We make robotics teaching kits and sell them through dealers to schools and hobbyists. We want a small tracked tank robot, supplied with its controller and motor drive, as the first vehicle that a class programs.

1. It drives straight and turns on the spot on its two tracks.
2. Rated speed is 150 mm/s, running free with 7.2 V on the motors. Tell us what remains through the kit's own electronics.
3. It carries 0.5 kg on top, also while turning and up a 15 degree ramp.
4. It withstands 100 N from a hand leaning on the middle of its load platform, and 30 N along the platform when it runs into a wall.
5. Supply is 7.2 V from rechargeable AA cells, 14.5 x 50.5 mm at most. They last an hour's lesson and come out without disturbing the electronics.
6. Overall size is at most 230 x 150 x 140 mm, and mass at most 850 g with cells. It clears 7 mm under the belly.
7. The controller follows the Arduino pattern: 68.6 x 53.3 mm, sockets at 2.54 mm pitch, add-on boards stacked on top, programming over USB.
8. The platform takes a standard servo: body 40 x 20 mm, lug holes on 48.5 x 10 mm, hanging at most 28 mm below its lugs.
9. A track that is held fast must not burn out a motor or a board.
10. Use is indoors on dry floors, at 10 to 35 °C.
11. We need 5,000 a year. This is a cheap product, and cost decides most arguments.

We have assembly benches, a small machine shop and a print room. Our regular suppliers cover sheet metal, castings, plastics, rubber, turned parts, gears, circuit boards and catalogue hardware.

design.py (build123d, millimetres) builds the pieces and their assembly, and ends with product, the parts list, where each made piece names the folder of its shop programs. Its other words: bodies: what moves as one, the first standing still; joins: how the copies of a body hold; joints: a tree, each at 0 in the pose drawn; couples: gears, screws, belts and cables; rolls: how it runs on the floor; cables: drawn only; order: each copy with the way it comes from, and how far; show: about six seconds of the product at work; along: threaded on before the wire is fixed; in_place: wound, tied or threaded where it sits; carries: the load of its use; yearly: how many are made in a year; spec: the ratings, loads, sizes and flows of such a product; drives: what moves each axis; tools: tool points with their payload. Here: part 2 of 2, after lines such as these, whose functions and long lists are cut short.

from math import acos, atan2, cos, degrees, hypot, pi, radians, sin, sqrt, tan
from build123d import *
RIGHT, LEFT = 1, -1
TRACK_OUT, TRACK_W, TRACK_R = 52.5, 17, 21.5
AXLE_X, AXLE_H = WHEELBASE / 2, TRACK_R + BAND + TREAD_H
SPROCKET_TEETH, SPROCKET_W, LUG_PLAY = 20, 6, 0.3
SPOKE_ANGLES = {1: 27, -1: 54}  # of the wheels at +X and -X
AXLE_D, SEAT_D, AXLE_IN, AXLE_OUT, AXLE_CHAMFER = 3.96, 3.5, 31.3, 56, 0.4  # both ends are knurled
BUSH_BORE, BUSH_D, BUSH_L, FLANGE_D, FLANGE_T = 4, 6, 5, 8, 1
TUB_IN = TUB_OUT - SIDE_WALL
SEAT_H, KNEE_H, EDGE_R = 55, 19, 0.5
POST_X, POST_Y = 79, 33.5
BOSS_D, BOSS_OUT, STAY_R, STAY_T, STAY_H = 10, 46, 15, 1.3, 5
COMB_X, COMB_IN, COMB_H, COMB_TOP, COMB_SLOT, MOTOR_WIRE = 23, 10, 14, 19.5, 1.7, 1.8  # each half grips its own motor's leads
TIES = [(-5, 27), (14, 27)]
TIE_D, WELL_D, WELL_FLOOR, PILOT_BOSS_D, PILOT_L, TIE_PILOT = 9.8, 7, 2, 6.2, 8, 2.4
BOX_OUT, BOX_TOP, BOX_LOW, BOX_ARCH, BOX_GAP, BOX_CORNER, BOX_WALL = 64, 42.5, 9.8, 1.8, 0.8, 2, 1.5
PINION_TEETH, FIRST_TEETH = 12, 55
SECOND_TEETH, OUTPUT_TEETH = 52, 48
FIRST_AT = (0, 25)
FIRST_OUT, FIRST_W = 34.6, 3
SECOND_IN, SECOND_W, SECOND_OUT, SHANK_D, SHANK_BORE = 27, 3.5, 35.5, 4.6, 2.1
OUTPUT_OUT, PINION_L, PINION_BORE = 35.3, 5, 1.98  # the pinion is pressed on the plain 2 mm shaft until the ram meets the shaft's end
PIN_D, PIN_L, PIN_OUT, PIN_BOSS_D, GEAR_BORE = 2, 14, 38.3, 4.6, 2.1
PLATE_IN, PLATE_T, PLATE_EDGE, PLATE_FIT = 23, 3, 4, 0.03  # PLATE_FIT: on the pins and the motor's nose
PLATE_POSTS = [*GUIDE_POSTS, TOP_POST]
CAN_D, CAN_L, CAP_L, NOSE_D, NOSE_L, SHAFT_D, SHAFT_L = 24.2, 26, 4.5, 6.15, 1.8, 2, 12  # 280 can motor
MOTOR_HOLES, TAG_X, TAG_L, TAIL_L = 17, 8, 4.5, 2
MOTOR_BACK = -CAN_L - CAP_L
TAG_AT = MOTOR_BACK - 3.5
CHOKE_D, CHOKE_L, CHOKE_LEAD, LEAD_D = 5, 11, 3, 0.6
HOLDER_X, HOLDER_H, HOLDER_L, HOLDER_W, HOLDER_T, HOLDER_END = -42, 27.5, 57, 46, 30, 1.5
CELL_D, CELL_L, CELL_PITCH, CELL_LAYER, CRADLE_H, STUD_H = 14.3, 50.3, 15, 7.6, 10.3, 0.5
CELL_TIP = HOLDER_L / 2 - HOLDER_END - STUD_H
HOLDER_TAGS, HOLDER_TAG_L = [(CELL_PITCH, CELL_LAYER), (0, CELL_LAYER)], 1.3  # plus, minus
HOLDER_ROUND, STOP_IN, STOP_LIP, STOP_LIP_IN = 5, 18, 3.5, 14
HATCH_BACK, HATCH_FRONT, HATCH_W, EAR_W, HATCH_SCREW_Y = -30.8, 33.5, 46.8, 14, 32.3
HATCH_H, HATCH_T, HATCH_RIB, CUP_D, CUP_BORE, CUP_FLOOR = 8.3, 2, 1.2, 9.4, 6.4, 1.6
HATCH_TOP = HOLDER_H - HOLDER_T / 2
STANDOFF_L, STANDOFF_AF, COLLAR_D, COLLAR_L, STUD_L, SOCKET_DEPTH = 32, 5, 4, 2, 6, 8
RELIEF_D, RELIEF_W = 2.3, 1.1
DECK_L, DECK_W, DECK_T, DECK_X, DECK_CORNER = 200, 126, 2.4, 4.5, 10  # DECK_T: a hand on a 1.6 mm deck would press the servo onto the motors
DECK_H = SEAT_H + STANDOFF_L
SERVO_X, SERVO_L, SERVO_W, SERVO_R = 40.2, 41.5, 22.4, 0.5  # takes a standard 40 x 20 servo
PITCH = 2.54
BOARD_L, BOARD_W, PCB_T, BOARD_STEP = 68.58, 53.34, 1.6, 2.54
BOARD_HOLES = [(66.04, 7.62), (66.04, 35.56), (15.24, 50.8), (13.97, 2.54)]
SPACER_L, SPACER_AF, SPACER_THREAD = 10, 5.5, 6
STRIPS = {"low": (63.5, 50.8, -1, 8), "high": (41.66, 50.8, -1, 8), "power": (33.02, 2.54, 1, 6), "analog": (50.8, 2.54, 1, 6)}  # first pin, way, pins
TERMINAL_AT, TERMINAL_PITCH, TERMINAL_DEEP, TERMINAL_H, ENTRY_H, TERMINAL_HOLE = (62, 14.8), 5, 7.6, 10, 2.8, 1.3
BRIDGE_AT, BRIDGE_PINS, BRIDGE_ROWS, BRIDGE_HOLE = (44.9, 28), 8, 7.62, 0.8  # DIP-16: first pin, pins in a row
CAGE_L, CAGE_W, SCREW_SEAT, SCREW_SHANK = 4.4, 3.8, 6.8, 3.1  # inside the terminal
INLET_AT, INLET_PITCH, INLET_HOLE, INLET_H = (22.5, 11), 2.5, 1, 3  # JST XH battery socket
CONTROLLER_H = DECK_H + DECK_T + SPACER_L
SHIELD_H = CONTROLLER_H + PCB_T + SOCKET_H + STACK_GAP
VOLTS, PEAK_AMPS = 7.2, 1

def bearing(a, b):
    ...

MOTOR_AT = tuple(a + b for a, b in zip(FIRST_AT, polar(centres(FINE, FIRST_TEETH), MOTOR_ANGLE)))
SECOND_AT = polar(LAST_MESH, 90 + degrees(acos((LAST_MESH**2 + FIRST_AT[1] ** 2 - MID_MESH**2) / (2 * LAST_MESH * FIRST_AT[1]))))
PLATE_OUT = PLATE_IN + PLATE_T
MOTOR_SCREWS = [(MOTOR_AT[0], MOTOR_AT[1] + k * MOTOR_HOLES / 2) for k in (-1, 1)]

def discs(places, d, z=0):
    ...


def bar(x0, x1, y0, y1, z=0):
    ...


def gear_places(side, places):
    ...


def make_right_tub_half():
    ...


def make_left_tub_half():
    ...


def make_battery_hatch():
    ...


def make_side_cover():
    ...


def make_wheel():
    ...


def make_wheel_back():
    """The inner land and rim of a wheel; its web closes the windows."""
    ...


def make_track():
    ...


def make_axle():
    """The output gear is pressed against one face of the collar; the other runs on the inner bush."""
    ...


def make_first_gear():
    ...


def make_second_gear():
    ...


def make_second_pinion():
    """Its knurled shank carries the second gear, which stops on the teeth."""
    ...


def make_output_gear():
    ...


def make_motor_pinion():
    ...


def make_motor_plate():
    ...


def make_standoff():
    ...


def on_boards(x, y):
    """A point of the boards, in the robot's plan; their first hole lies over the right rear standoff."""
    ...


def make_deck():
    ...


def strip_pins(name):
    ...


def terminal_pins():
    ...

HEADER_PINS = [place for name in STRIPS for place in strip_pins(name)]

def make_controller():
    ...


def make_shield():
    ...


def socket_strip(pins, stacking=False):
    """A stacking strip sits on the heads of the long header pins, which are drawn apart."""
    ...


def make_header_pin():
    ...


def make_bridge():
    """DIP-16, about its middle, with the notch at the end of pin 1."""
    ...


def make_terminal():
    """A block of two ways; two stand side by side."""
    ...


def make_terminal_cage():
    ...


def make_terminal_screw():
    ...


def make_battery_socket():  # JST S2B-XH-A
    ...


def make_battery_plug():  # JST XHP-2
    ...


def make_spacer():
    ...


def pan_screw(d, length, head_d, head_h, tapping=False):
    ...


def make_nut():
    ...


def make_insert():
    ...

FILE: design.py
def make_bush():
    with BuildPart() as bush:
        extrude(discs([(0, 0)], FLANGE_D), FLANGE_T)
        extrude(discs([(0, 0)], BUSH_D), FLANGE_T - BUSH_L)
        extrude(discs([(0, 0)], BUSH_BORE, FLANGE_T), -BUSH_L, mode=Mode.SUBTRACT)
        chamfer(bush.edges().group_by(Axis.Z)[0], 0.3)
    return bush.part


def make_gear_pin():
    with BuildPart() as pin:
        extrude(discs([(0, 0)], PIN_D), PIN_L)
        chamfer(pin.edges().filter_by(GeomType.CIRCLE), 0.2)
    return pin.part


def make_motor_case():
    with BuildPart() as case:
        extrude(discs([(0, 0)], CAN_D), -CAN_L)
        fillet(case.edges().sort_by(Axis.Z)[-1], 1)
        extrude(discs([(0, 0)], CAN_D - 1, -CAN_L), -CAP_L)
        extrude(discs([(0, 0)], 10, MOTOR_BACK), -TAIL_L)
        extrude(discs([(0, 0)], NOSE_D), NOSE_L)
        for k in (-1, 1):
            extrude(bar(k * TAG_X - 0.25, k * TAG_X + 0.25, -1.2, 1.2, MOTOR_BACK), -TAG_L)
        extrude(discs([(0, 0)], SHAFT_D + 0.05, NOSE_L), MOTOR_BACK - TAIL_L - NOSE_L, mode=Mode.SUBTRACT)
        extrude(discs([(0, k * MOTOR_HOLES / 2) for k in (-1, 1)], 2), -3, mode=Mode.SUBTRACT)
    return case.part


def make_motor_rotor():
    with BuildPart() as rotor:
        extrude(discs([(0, 0)], SHAFT_D, SHAFT_L), MOTOR_BACK - TAIL_L - SHAFT_L)
        chamfer(rotor.edges().sort_by(Axis.Z)[-1], 0.2)
    return rotor.part


def make_choke():
    with BuildPart() as choke:
        extrude(discs([(0, 0)], CHOKE_D, CHOKE_LEAD), CHOKE_L)
        fillet(choke.edges().filter_by(GeomType.CIRCLE), 1)
        extrude(discs([(0, 0)], LEAD_D), CHOKE_L + 2 * CHOKE_LEAD)
    return choke.part


def make_capacitor():
    """A ceramic disc whose leads reach from tag to tag."""
    with BuildPart() as disc:
        extrude(discs([(0, 0)], 5), 1, both=True)
        fillet(disc.edges().filter_by(GeomType.CIRCLE), 0.8)
        extrude(bar(0.25 - TAG_X, TAG_X - 0.25, -LEAD_D / 2, LEAD_D / 2), LEAD_D / 2, both=True)
    return disc.part


CELLS = [(y * CELL_PITCH, z * CELL_LAYER, -1 if (y + (z > 0)) % 2 else 1) for z in (1, -1) for y in (-1, 0, 1)]  # across, up, way of the plus end


def make_battery_holder():
    inner = HOLDER_L / 2 - HOLDER_END
    with BuildPart() as holder:
        with BuildSketch(Plane.YZ):
            RectangleRounded(HOLDER_W, HOLDER_T, HOLDER_ROUND)
        extrude(amount=HOLDER_L / 2, both=True)
        with BuildSketch(Plane.YZ):
            Rectangle(HOLDER_W + 2, HOLDER_T + 2)
            Rectangle(HOLDER_W, 2 * CRADLE_H, mode=Mode.SUBTRACT)
            with Locations(*[(y, z) for y, z, way in CELLS]):
                Circle(CELL_D / 2 + 0.25)
        extrude(amount=inner, both=True, mode=Mode.SUBTRACT)
        # a stud at each plus end, a conical spring at each minus end
        for y, z, way in CELLS:
            extrude(Plane((way * inner, y, z), z_dir=(-way, 0, 0)) * discs([(0, 0)], 4), STUD_H)
            extrude(Plane((-way * inner, y, z), z_dir=(way, 0, 0)) * discs([(0, 0)], 8), 2 * inner - CELL_L - STUD_H, taper=20)
        with BuildSketch(Plane.YZ.offset(HOLDER_L / 2)):
            with Locations(*HOLDER_TAGS):
                Circle(1.5)
        extrude(amount=HOLDER_TAG_L)
    return holder.part


def make_cell():
    with BuildPart() as cell:
        extrude(discs([(0, 0)], CELL_D), CELL_L - 1.2)
        chamfer(cell.edges().filter_by(GeomType.CIRCLE), 0.4)
        extrude(discs([(0, 0)], 5.1), CELL_L)
    return cell.part


# Places

SIDES = (RIGHT, LEFT)
FLIP = Rot(180, 0, 0)
BOARDS = Pos(*on_boards(0, 0), 0) * Rot(0, 0, -90)
POSTS = [(end * POST_X, -side * POST_Y) for side in SIDES for end in (1, -1)]
AXLES = [(side, end) for side in SIDES for end in (side, -side)]  # right drive, right idler, left drive, left idler


def outside(side):
    return Rot(0, 0, 90 - 90 * side) * Rot(90, 0, 0)


def on_axle(side, end, out):
    return outside(side) * Pos(end * AXLE_X, AXLE_H, out) * Rot(0, 0, SPOKE_ANGLES[end])


def in_gearbox(side, place, out, angle=0):
    return outside(side) * Pos(*gear_places(side, [place])[0], out) * Rot(0, 0, angle)


def gear_angles(side):
    """The angles at which second gear, first gear and pinion mesh, working back from the wheel."""
    angle, last, angles = SPOKE_ANGLES[side], (0, 0), []
    for teeth, place in ((OUTPUT_TEETH, SECOND_AT), (SECOND_TEETH, FIRST_AT), (FIRST_TEETH, MOTOR_AT)):
        toward = bearing(last, place)
        angle, last = ((toward - angle) * teeth + 180) / PINION_TEETH + toward + 180, place
        angles.append(angle)
    return angles


def on_motor(side):
    return in_gearbox(side, MOTOR_AT, PLATE_IN)


def on_choke(side):
    return on_motor(side) * Pos(-TAG_X - 0.25 - LEAD_D / 2, 1, TAG_AT) * Rot(90, 0, 0)


def on_strip(name, h):
    pins = strip_pins(name)
    return BOARDS * Pos((pins[0][0] + pins[-1][0]) / 2, pins[0][1], h)


HOLDER = Pos(HOLDER_X, 0, HOLDER_H)
HATCH_SCREWS = [(HOLDER_X, -side * HATCH_SCREW_Y) for side in SIDES]
INLET = BOARDS * Pos(INLET_AT[0] + INLET_PITCH / 2, INLET_AT[1], CONTROLLER_H + PCB_T)

if __name__ == "__main__":
    cover, wheel, back, track, axle = make_side_cover(), make_wheel(), make_wheel_back(), make_track(), make_axle()
    first, second, output, pinion, plate = make_first_gear(), make_second_gear(), make_output_gear(), make_motor_pinion(), make_motor_plate()
    second_pinion, terminal = make_second_pinion(), make_terminal()
    case, rotor, choke, capacitor, cell = make_motor_case(), make_motor_rotor(), make_choke(), make_capacitor(), make_cell()
    bush, insert, gear_pin, nut, standoff, spacer = make_bush(), make_insert(), make_gear_pin(), make_nut(), make_standoff(), make_spacer()
    long_socket, short_socket, long_stack, short_stack = socket_strip(8), socket_strip(6), socket_strip(8, True), socket_strip(6, True)
    header_pin, terminal_cage, terminal_screw = make_header_pin(), make_terminal_cage(), make_terminal_screw()
    screw, motor_screw = pan_screw(3, 6, 5.6, 2.4), pan_screw(2, 5, 4, 1.6)
    tie_screw, plate_screw = pan_screw(2.9, 9.5, 5.5, 2.4, True), pan_screw(2.2, 9.5, 4.2, 1.8, True)
    assembly = Compound(children=[
        outside(RIGHT) * make_right_tub_half(),  # Right tub half-1
        outside(LEFT) * make_left_tub_half(),  # Left tub half-1
        *[outside(RIGHT) * Pos(x, h, WELL_FLOOR) * tie_screw for x, h in TIES],  # Tie screw
        *[outside(side) * Pos(0, 0, BOX_OUT) * cover for side in SIDES],  # Side cover
        *[on_axle(side, end, BOSS_OUT) * bush for side, end in AXLES],  # Bush
        *[on_axle(side, end, TUB_IN) * FLIP * bush for side, end in AXLES],  # Bush
        *[on_axle(side, end, AXLE_IN) * axle for side, end in AXLES],  # Axle
        *[on_axle(side, end, TRACK_OUT) * wheel for side, end in AXLES],  # Wheel
        *[on_axle(side, end, TRACK_OUT - SPROCKET_W / 2) * back for side, end in AXLES],  # Wheel back
        *[outside(side) * Pos(0, AXLE_H, TRACK_OUT) * track for side in SIDES],  # Track
        *[on_axle(side, side, AXLE_IN) * output for side in SIDES],  # Output gear
        *[in_gearbox(side, SECOND_AT, SECOND_IN, gear_angles(side)[0]) * second for side in SIDES],  # Second gear
        *[in_gearbox(side, SECOND_AT, SECOND_IN, gear_angles(side)[0]) * second_pinion for side in SIDES],  # Second pinion
        *[in_gearbox(side, FIRST_AT, FIRST_OUT, gear_angles(side)[1]) * FLIP * first for side in SIDES],  # First gear
        *[in_gearbox(side, place, PIN_OUT - PIN_L) * gear_pin for side in SIDES for place in (FIRST_AT, SECOND_AT)],  # Gear pin
        *[in_gearbox(side, (0, 0), PLATE_IN) * plate for side in SIDES],  # Motor plate
        *[in_gearbox(side, place, PLATE_IN) * FLIP * plate_screw for side in SIDES for place in PLATE_POSTS],  # Plate screw
        *[on_motor(side) * case for side in SIDES],  # Motor case
        *[on_motor(side) * rotor for side in SIDES],  # Motor rotor
        *[in_gearbox(side, MOTOR_AT, PLATE_IN + SHAFT_L - PINION_L, gear_angles(side)[2]) * pinion for side in SIDES],  # Motor pinion
        *[in_gearbox(side, place, PLATE_OUT) * motor_screw for side in SIDES for place in MOTOR_SCREWS],  # Motor screw
        *[on_choke(side) * choke for side in SIDES],  # Choke
        *[on_motor(side) * Pos(0, 0, TAG_AT) * capacitor for side in SIDES],  # Capacitor
        HOLDER * make_battery_holder(),  # Battery holder-1
        *[Pos(HOLDER_X + way * CELL_TIP, y, HOLDER_H + z) * Rot(0, 90 * way, 0) * Pos(0, 0, -CELL_L) * cell for y, z, way in CELLS],  # Cell
        Pos(HOLDER_X, 0, HATCH_H) * make_battery_hatch(),  # Battery hatch-1
        *[Pos(x, y, HATCH_TOP - CUP_FLOOR) * FLIP * screw for x, y in HATCH_SCREWS],  # Hatch screw
        *[Pos(x, y, SEAT_H) * insert for x, y in POSTS],  # Insert
        *[Pos(x, y, HATCH_TOP) * FLIP * insert for x, y in HATCH_SCREWS],  # Insert
        *[Pos(x, y, SEAT_H) * standoff for x, y in POSTS],  # Standoff
        Pos(DECK_X, 0, DECK_H) * make_deck(),  # Deck-1
        *[Pos(*POSTS[k], DECK_H + DECK_T) * screw for k in (0, 2, 3)],  # Deck screw
        *[BOARDS * Pos(x, y, DECK_H + DECK_T) * spacer for x, y in BOARD_HOLES],  # Spacer
        *[BOARDS * Pos(x, y, DECK_H) * FLIP * nut for x, y in BOARD_HOLES[1:]],  # Nut
        BOARDS * Pos(0, 0, CONTROLLER_H) * make_controller(),  # Controller-1
        *[BOARDS * Pos(x, y, CONTROLLER_H + PCB_T) * screw for x, y in BOARD_HOLES],  # Board screw
        *[on_strip(name, CONTROLLER_H + PCB_T) * long_socket for name in ("low", "high")],  # Long socket strip
        *[on_strip(name, CONTROLLER_H + PCB_T) * short_socket for name in ("power", "analog")],  # Short socket strip
        INLET * make_battery_socket(),  # Battery socket-1
        INLET * make_battery_plug(),  # Battery plug-1
        BOARDS * Pos(0, 0, SHIELD_H) * make_shield(),  # Shield-1
        *[on_strip(name, SHIELD_H + PCB_T) * long_stack for name in ("low", "high")],  # Long stacking socket
        *[on_strip(name, SHIELD_H + PCB_T) * short_stack for name in ("power", "analog")],  # Short stacking socket
        *[BOARDS * Pos(x, y, SHIELD_H) * header_pin for x, y in HEADER_PINS],  # Header pin
        BOARDS * Pos(BRIDGE_AT[0] - (BRIDGE_PINS - 1) * PITCH / 2, BRIDGE_AT[1] - BRIDGE_ROWS / 2, SHIELD_H + PCB_T) * make_bridge(),  # Bridge-1
        *[BOARDS * Pos(x, y, SHIELD_H + PCB_T) * terminal for x, y in terminal_pins()[::2]],  # Terminal
        *[BOARDS * Pos(x, y, SHIELD_H + PCB_T) * terminal_cage for x, y in terminal_pins()],  # Terminal cage
        *[BOARDS * Pos(x, y, SHIELD_H + PCB_T + SCREW_SEAT) * terminal_screw for x, y in terminal_pins()],  # Terminal screw
    ])


def copies(name, *numbers):
    return [f"{name}-{k}" for k in numbers]


def spot(place, x=0, y=0, z=0):
    return [round(v, 3) for v in (place * Pos(x, y, z)).position]


def lead(colour, d, points, start, end):
    """A wire through points, with a straight piece at each end."""
    chords = [(Vector(b) - Vector(a)).normalized() for a, b in zip(points[1:], points[2:-1])]
    ways = [start] * 2 + [list((u + v).normalized()) for u, v in zip(chords, chords[1:])] + [end] * 2
    return {"d": d, "finish": f"{colour} plastic", "through": [["frame", list(p), list(way)] for p, way in zip(points, ways)]}


def motor_lead(way, colour, side, down, along):
    """From a way of the terminal, in a loop under the controller, down through the deck to its side's comb, and along the tub's floor to the motor."""
    x, y = on_boards(*terminal_pins()[way])
    h = SHIELD_H + PCB_T + ENTRY_H
    in_comb = [(COMB_X + step, -side * (COMB_IN + (COMB_PLACES[way] + 1.1) * MOTOR_WIRE), COMB_H) for step in (-6, -2, 2)]
    end = spot(on_choke(side), z=CHOKE_L + 2 * CHOKE_LEAD) if colour == "red" else spot(on_motor(side), TAG_X, -1.2, TAG_AT)
    return lead(colour, MOTOR_WIRE, [(x, y, h), (x, y - 5, h), *down, *in_comb, *along, (end[0], end[1], 26), end], [0, -1, 0], [0, 0, 1])


def battery_lead(k, colour):
    """From a tag of the holder, in a loop with 60 mm of slack that lets it out through the hatch, then through the deck and under the controller to the plug."""
    step = INLET_PITCH * (0.5 - k)
    x, y, z = spot(HOLDER, HOLDER_L / 2 + HOLDER_TAG_L, *HOLDER_TAGS[k])
    end = spot(INLET, -step, -9.5, INLET_H)
    route = [(x + 0.6, y, z), (x + 1.2, y, z + 3), (x + 3, y, 45), (-16, y / 2 + 6, 52), (-40, 11 + step, 51), (-66, 12 + step, 53), (-74, 13 + step, 62), (-64, 16 + step, 69),
             (-52, 19 + step, 71), (-48, 20 + step, 79), (-55, 20 + step, DECK_H + 1.8),
             (-66, 16 + step, 93.8), (-78, end[1] + 1, 93.1), (-88.5, end[1], 92.6), (-94.4, end[1], 98.3), (-88.5, end[1], end[2]), end]
    return lead(colour, 1.4, route, [0.2, 0, 1], [1, 0, 0])


COMB_PLACES = [0, 1, 1, 0]  # of the terminal's ways, from the comb's mouth
NAMES = {RIGHT: "right", LEFT: "left"}
STALL = 0.9  # N m on a wheel that is suddenly blocked: the peak, and half as much again from the rotor's swing
UP, DOWN = [0, 0, 1], [0, 0, -1]
GREY, BLACK = "#8f959b plastic", "black plastic"
bodies, joints, couples, drives, joins, side_steps = {"frame": []}, [], [], [], [], []
for n, side in enumerate(SIDES, 1):
    name, out, inward = NAMES[side], [0, -side, 0], [0, side, 0]
    half, drive, idler = f"{name.capitalize()} tub half-1", 2 * n - 1, 2 * n
    for part, k in (("drive", drive), ("idler", idler)):
        bodies[f"{name} {part}"] = [f"Axle-{k}", f"Wheel-{k}", f"Wheel back-{k}"]
        joints.append({"name": f"{name} {part}", "type": "hinge", "on": "frame", "moves": f"{name} {part}", "at": spot(on_axle(*AXLES[k - 1], BOSS_OUT)), "axis": [0, 1, 0]})
        joins += [[f"Bush-{k}", half, "press"], [f"Bush-{k + 4}", half, "press"], [f"Insert-{k}", half, "press"],  # inserts are pressed in hot
                  [f"Wheel-{k}", f"Axle-{k}", "press"], [f"Wheel back-{k}", f"Wheel-{k}", "glue"]]
    bodies[f"{name} drive"].append(f"Output gear-{n}")
    couples.append({"follows": f"{name} idler", "drive": f"{name} drive", "between": [f"Wheel-{idler}", f"Wheel-{drive}"], "belt": f"Track-{n}"})
    last, last_gear = f"{name} drive", f"Output gear-{n}"
    for part, members, place, teeth in (("second gear", ["Second pinion", "Second gear"], SECOND_AT, OUTPUT_TEETH), ("first gear", ["First gear"], FIRST_AT, SECOND_TEETH),
                                        ("rotor", ["Motor pinion", "Motor rotor"], MOTOR_AT, FIRST_TEETH)):
        body = f"{name} {part}"
        bodies[body] = [f"{member}-{n}" for member in members]
        joints.append({"name": body, "type": "hinge", "on": "frame", "moves": body, "at": spot(in_gearbox(side, place, FIRST_OUT)), "axis": [0, 1, 0]})
        couples.append({"follows": body, "drive": last, "ratio": -teeth / PINION_TEETH, "between": [bodies[body][0], last_gear]})
        last, last_gear = body, bodies[body][-1]
    # 0.0131 N m/A x 79.4 x 0.73, less the free current: 0.14 N m at 0.4 A, 0.6 N m at the shield's limit of 1 A.
    # The speed is the chassis's rating, 150 mm/s, running free with 7.2 V on the motor's tags. The shield takes some 2.3 V of the supply, so the kit is slower:
    # 230 deg/s free and 180 at rated torque on the 7.2 V cells, 320 free on fresh alkaline ones.
    drives.append({"joint": f"{name} drive", "by": [f"Motor case-{n}", f"Motor rotor-{n}"], "rated": 0.14, "peak": 0.6, "speed": 360})
    joins += [[f"Output gear-{n}", f"Axle-{drive}", "press"], [f"Motor pinion-{n}", f"Motor rotor-{n}", "press"], [f"Side cover-{n}", half, "snap"],
              [f"Second gear-{n}", f"Second pinion-{n}", "press"], [f"Gear pin-{drive}", half, "press"], [f"Gear pin-{idler}", half, "press"],
              [f"Choke-{n}", f"Motor case-{n}", "solder"], [f"Capacitor-{n}", f"Motor case-{n}", "solder"], [f"Insert-{n + 4}", half, "press"]]
    for k in (drive, idler):
        side_steps.append({"group": f"wheel {k}", "steps": [{"put": [f"Wheel-{k}"]}, {"put": [f"Wheel back-{k}"], "from": inward, "travel": 15}]})
    side_steps += [
        {"group": f"{name} axle", "steps": [{"put": [f"Axle-{drive}"]}, {"put": [f"Output gear-{n}"], "from": inward, "travel": 10}]},
        {"group": f"{name} cluster", "steps": [{"put": [f"Second pinion-{n}"]}, {"put": [f"Second gear-{n}"], "from": inward, "travel": 10}]},
        {"group": f"{name} motor", "steps": [
            {"put": [f"Motor case-{n}", f"Motor rotor-{n}"]},
            {"put": [f"Motor pinion-{n}"], "from": out, "travel": 10},
            {"put": [f"Motor plate-{n}"], "from": out, "travel": 20},
            {"put": copies("Motor screw", drive, idler), "from": out, "travel": 15},
            {"put": [f"Capacitor-{n}"], "from": inward, "travel": 10},
            {"put": [f"Choke-{n}"], "from": inward, "travel": 10}]},
        {"group": f"{name} side", "steps": [
            {"put": [half]},
            {"put": copies("Insert", drive, idler), "from": UP, "travel": 15},
            {"put": [f"Insert-{n + 4}"], "from": DOWN, "travel": 15},
            {"put": copies("Bush", drive, idler), "from": out, "travel": 30},
            {"put": copies("Bush", drive + 4, idler + 4), "from": inward, "travel": 45},
            {"put": copies("Gear pin", drive, idler), "from": inward, "travel": 45},
            {"put": [f"@{name} axle"], "from": inward, "travel": 70},
            {"put": [f"Axle-{idler}"], "from": inward, "travel": 70},
            {"put": [f"@wheel {drive}"], "from": out, "travel": 30},
            {"put": [f"@wheel {idler}"], "from": out, "travel": 30},
            {"put": [f"First gear-{n}"], "from": inward, "travel": 45},
            {"put": [f"@{name} cluster"], "from": inward, "travel": 45},
            {"put": [f"@{name} motor"], "from": inward, "travel": 45},
            {"put": copies("Plate screw", 3 * n - 2, 3 * n - 1, 3 * n), "from": inward, "travel": 45}]}]

STRIP_COPIES = [(f"{size} socket strip-{k}", f"{size} stacking socket-{k}") for size in ("Long", "Short") for k in (1, 2)]
pin_steps = []
for name, (socket, stack) in zip(STRIPS, STRIP_COPIES):
    pins = copies("Header pin", *[HEADER_PINS.index(place) + 1 for place in strip_pins(name)])
    joins += [[socket, "Controller-1", "solder"]] + [[pin, "Shield-1", "solder"] for pin in pins] + [[pin, socket, "press"] for pin in pins]  # spring contacts
    joins += [[pin, stack, "press"] for pin in pins]
    pin_steps.append({"put": [stack, *pins], "from": UP, "travel": 15})
for k, cage in enumerate(copies("Terminal cage", 1, 2, 3, 4)):
    joins += [[cage, "Shield-1", "solder"], [cage, f"Terminal-{k // 2 + 1}", "press"]]
joins += [["Battery socket-1", "Controller-1", "solder"], ["Bridge-1", "Shield-1", "solder"],
          ["Battery plug-1", "Battery socket-1", "press"]]  # a friction latch
joins += [[cell, "Battery holder-1", "snap"] for cell in copies("Cell", *range(1, 7))]  # held by cradle and contact spring

MOTOR = "brushed DC motor, 280 size, 7.2 V, 4800 rpm, 0.21 A free, 2.4 A stalled"
HEADER = "stacking socket strip with long pins, 2.54 pitch, 3 A"
TERMINAL = "screw terminal, 2 ways, 5.0 pitch, 10 A"


def made(name, material, finish):
    return {name: {"folder": name.lower().replace(" ", "_"), "material": material, "finish": finish}}


def thread(male, d, pitch, a, b, x=0, y=0):
    return {"male": male, "d": d, "pitch": pitch, "from": [x, y, a], "to": [x, y, b]}


product = {
    "name": "Tracked robot kit",
    "yearly": 5000,
    "pieces": {
        **made("Right tub half", "ABS", GREY),
        **made("Left tub half", "ABS", GREY),
        **made("Side cover", "ABS", GREY),
        **made("Battery hatch", "ABS", GREY),
        **made("Wheel", "ABS", GREY),
        **made("Wheel back", "ABS", GREY),
        **made("Track", "rubber NR", "black rubber"),
        **made("Axle", "free-cutting steel 11SMnPb30", "steel"),
        **made("Output gear", "sintered steel", "steel"),
        **made("Second pinion", "brass C360", "brass"),
        **made("Second gear", "PA6", "#d9cfa8 plastic"),
        **made("First gear", "acetal (POM)", "#d8dade plastic"),
        **made("Motor pinion", "brass C360", "brass"),
        **made("Motor plate", "ABS", BLACK),
        **made("Deck", "FR4", BLACK),
        **made("Controller", "FR4", BLACK),
        **made("Shield", "FR4", BLACK),
        "Standoff": {"folder": "standoff", "material": "brass C360", "finish": "brass",
                     "threads": [thread(True, 3, 0.5, -RELIEF_W, -STUD_L), thread(False, 3, 0.5, STANDOFF_L, STANDOFF_L - SOCKET_DEPTH)]},
        "Deck screw": {"bought": "ISO7045 M3x6"},
        "Board screw": {"bought": "ISO7045 M3x6"},
        "Hatch screw": {"bought": "ISO7045 M3x6"},
        "Insert": {"bought": "INSERT M3x6"},  # a standoff's collar is tightened on its brass face, not on the plastic
        "Motor screw": {"bought": "ISO7045 M2x5"},  # with a nylon locking patch
        "Tie screw": {"bought": "TAPPING 2.9x9.5"},
        "Plate screw": {"bought": "TAPPING 2.2x9.5"},
        "Nut": {"bought": "ISO4032 M3"},
        "Gear pin": {"bought": "ISO2338 2x14"},
        "Cell": {"bought": "CELL AA", "grams": 26},
        "Bush": {"bought": "flanged sintered bush 4 x 6 x 5, filled with synthetic oil for plastics", "material": "sintered bronze", "finish": "bronze", "grams": 0.7},
        "Spacer": {"bought": "nylon hexagon spacer M3 x 10, male-female", "material": "PA6", "finish": "white plastic", "grams": 0.3,  # the first holds the deck to a standoff
                   "threads": [thread(True, 3, 0.5, 0, -SPACER_THREAD), thread(False, 3, 0.5, SPACER_L, SPACER_L - SPACER_THREAD)]},
        "Bridge": {"bought": "L293B dual motor bridge, DIP-16, 1 A a channel, 36 V", "material": "bakelite", "finish": BLACK, "grams": 1},
        "Motor case": {"bought": MOTOR, "material": "steel DC01", "finish": "zinc steel", "grams": 47,
                       "threads": [thread(False, 2, 0.4, 0, -3, y=k * MOTOR_HOLES / 2) for k in (-1, 1)]},
        "Motor rotor": {"bought": MOTOR, "material": "steel C45", "finish": "steel", "grams": 1},  # the armature's mass is counted with the case
        "Choke": {"bought": "axial ferrite choke 10 uH 3 A, sleeved", "material": "copper", "finish": BLACK, "grams": 1},
        "Capacitor": {"bought": "ceramic disc capacitor 100 nF 50 V", "material": "copper", "finish": "#c9803a plastic", "grams": 0.2},
        "Battery holder": {"bought": "battery holder for 6 AA cells in series, 7.2 V, with spring contacts", "material": "PP", "finish": BLACK, "grams": 20},
        "Battery socket": {"bought": "JST S2B-XH-A socket, 3 A", "material": "PA6", "finish": "white plastic", "grams": 0.3},
        "Battery plug": {"bought": "JST XHP-2 plug, 3 A", "material": "PA6", "finish": "white plastic", "grams": 0.2},
        "Long socket strip": {"bought": "socket strip, 8 ways, 2.54 pitch, 3 A", "material": "PBT-GF30", "finish": BLACK, "grams": 0.7},
        "Short socket strip": {"bought": "socket strip, 6 ways, 2.54 pitch, 3 A", "material": "PBT-GF30", "finish": BLACK, "grams": 0.5},
        "Long stacking socket": {"bought": HEADER, "material": "PBT-GF30", "finish": BLACK, "grams": 0.7},
        "Short stacking socket": {"bought": HEADER, "material": "PBT-GF30", "finish": BLACK, "grams": 0.5},
        "Header pin": {"bought": HEADER, "material": "brass C260", "finish": "tin", "grams": 0.04},
        "Terminal": {"bought": TERMINAL, "material": "PA6", "finish": "#2f9fe8 plastic", "grams": 0.6},
        "Terminal cage": {"bought": TERMINAL, "material": "brass C260", "finish": "tin", "grams": 0.6, "threads": [thread(False, 2.5, 0.45, SCREW_SEAT, ENTRY_H + 1.8)]},
        "Terminal screw": {"bought": TERMINAL, "material": "steel DC01", "finish": "zinc steel", "grams": 0.25, "threads": [thread(True, 2.5, 0.45, 0, -SCREW_SHANK)]},
    },
    "bodies": bodies,
    "joins": joins,
    "joints": joints,
    "couples": couples,
    "drives": drives,
    # the wheels ride inside the tracks, which run on the floor; opposite speeds turn it on the spot
    "rolls": {"along": [1, 0, 0], "wheels": [[name, f"Wheel-{k}"] for k, name in enumerate(("right drive", "right idler", "left drive", "left idler"), 1)]},
    "tools": [{"on": "Deck-1", "at": [DECK_X + SERVO_X, 0, DECK_H + DECK_T], "payload_kg": 0.5}],
    "carries": [{"on": ["Deck-1"], "newtons": 5}],
    # Rails: VIN, 7.2 V from six AA cells, 0.95 A at rated torque and 2.1 A at most (2 x 1 A and the logic, on 9 V cells too), through the 3 A plug,
    #   the controller's resettable fuse (1.5 A hold, 3 A trip) and its 3 A on-off switch, which is the stop: nothing else feeds the drives;
    #   +5V, 0.1 A from USB, or from the controller's regulator, which takes VIN or the barrel jack (7 to 12 V) through a diode each;
    #   VL, 5 V and 0.05 A from the shield's own regulator.
    # Left motor: D5 and D4, bridge outputs 3 and 4, terminal ways 1 and 2; forward is plus on red.
    # Right motor: D6 and D7, outputs 1 and 2, ways 3 and 4; it faces the other way, so forward is plus on black.
    #   Each takes 0.4 A at its rated torque; the shield chops it at 1 A, the bridge's rating, and a resettable fuse ends a lasting stall.
    #   The leads are 22 AWG; the red one ends on the motor's choke, under its sleeve.
    "cables": [
        motor_lead(3, "black", RIGHT, [(-57, -43, 108.8), (-57.5, -41, 99.8), (-57, -31, 95.3), (-52, -21, 88.8), (-44, -20, 76), (-29, -24, 58), (-19, -25, 48.5),
                                       (-6, -23, 43), (3, -19, 34), (5, -16, 23), (10, -12.5, 15.8)], [(32, -8, 12.5), (41, 4, 12.5), (54, 13.5, 12.5), (70, 13, 15.5)]),
        motor_lead(2, "red", RIGHT, [(-62, -45, 107.8), (-62, -43, 96.8), (-59.5, -33, 92.8), (-54.5, -23.5, 88.3), (-45, -23.5, 75), (-25, -27, 58), (-14, -27, 48),
                                     (-4, -25.5, 42), (3.5, -22, 34), (5, -19, 23), (10, -14.8, 15.8)], [(33, -10.5, 12.5), (43, -1, 12.5), (54.5, 8, 16)]),
        motor_lead(1, "red", LEFT, [(-67, -44.5, 107.8), (-66.5, -42, 96.8), (-63, -31, 92.8), (-58, -20.5, 88.8), (-50, -15, 77), (-30, -9, 65), (-10, -6, 55),
                                    (1, 1, 44), (4.5, 9, 33), (5, 13, 23), (10, 13.8, 15.8)], [(33, 11, 16), (43, 0, 16.5), (50, -9.5, 19)]),
        motor_lead(0, "black", LEFT, [(-71.5, -41.5, 108.8), (-70, -39.5, 99.8), (-66, -29, 94.3), (-57, -17.5, 88.8), (-49, -12, 77), (-29, -6, 65), (-9, -3.5, 52),
                                      (0, -1, 41), (4.5, 6, 32), (5, 10, 23), (10, 11.6, 15.8)], [(31, 8.5, 15), (35, -1, 16), (36, -9, 19.5)]),
        battery_lead(0, "red"),
        battery_lead(1, "black"),
    ],
    "order": [
        *side_steps,
        {"group": "battery", "steps": [
            {"put": ["Battery holder-1"]},
            {"put": copies("Cell", 1, 2, 3), "from": UP, "travel": 20},
            {"put": copies("Cell", 4, 5, 6), "from": DOWN, "travel": 20}]},
        {"group": "controller", "steps": [
            {"put": ["Controller-1"]},
            {"put": [socket for socket, stack in STRIP_COPIES] + ["Battery socket-1"], "from": UP, "travel": 10}]},
        {"group": "deck", "steps": [
            {"put": ["Deck-1"]},
            {"put": copies("Spacer", 2, 3, 4), "from": UP, "travel": 15},
            {"put": copies("Nut", 1, 2, 3), "from": DOWN, "travel": 10}]},
        {"group": "shield", "steps": [
            {"put": ["Shield-1"]},
            *pin_steps,
            {"put": ["Bridge-1"], "from": UP, "travel": 10},
            *[{"put": [f"Terminal-{k}", *copies("Terminal cage", 2 * k - 1, 2 * k), *copies("Terminal screw", 2 * k - 1, 2 * k)], "from": UP, "travel": 15} for k in (1, 2)]]},
        {"put": ["@left side"]},
        {"put": ["@right side"], "from": [0, -1, 0], "travel": 50},
        {"put": copies("Tie screw", 1, 2), "from": [0, -1, 0], "travel": 80},
        {"put": ["Side cover-1"], "from": [0, -1, 0], "travel": 40},
        {"put": ["Side cover-2"], "from": [0, 1, 0], "travel": 40},
        {"put": ["Track-1"], "in_place": "opened"},  # an endless band, stretched over the wheels' flanges
        {"put": ["Track-2"], "in_place": "opened"},
        {"put": ["@battery"], "from": DOWN, "travel": 40},
        {"put": ["Battery hatch-1"], "from": DOWN, "travel": 10},
        {"put": copies("Hatch screw", 1, 2), "from": DOWN, "travel": 15},
        {"put": copies("Standoff", 1, 2, 3, 4), "from": UP, "travel": 15},
        {"put": ["@deck"], "from": UP, "travel": 15},
        {"put": copies("Deck screw", 1, 2, 3) + ["Spacer-1"], "from": UP, "travel": 20},
        {"put": ["@controller"], "from": UP, "travel": 15},
        {"put": copies("Board screw", 1, 2, 3, 4), "from": UP, "travel": 20},
        {"put": ["Battery plug-1"], "from": [-1, 0, 0], "travel": 15},
        {"put": ["@shield"], "from": UP, "travel": 15},
    ],
    "show": [{"move": {"roll": 300}, "seconds": 3}, {"move": {"roll": 0}, "seconds": 3}],
    "spec": {"size": [DECK_L, 133, 124], "grams": 760, "volts": VOLTS,
             "loads": [{"on": "Deck-1", "newtons": 100, "way": DOWN, "at": [0, 0, DECK_H + DECK_T]},  # a hand leaning on it
                       {"on": "Deck-1", "newtons": 30, "way": [-1, 0, 0], "at": [DECK_X + DECK_L / 2, 0, DECK_H]},  # running into a wall
                       *[{"joint": f"{name} drive", "newton_metres": STALL} for name in NAMES.values()]]},
}
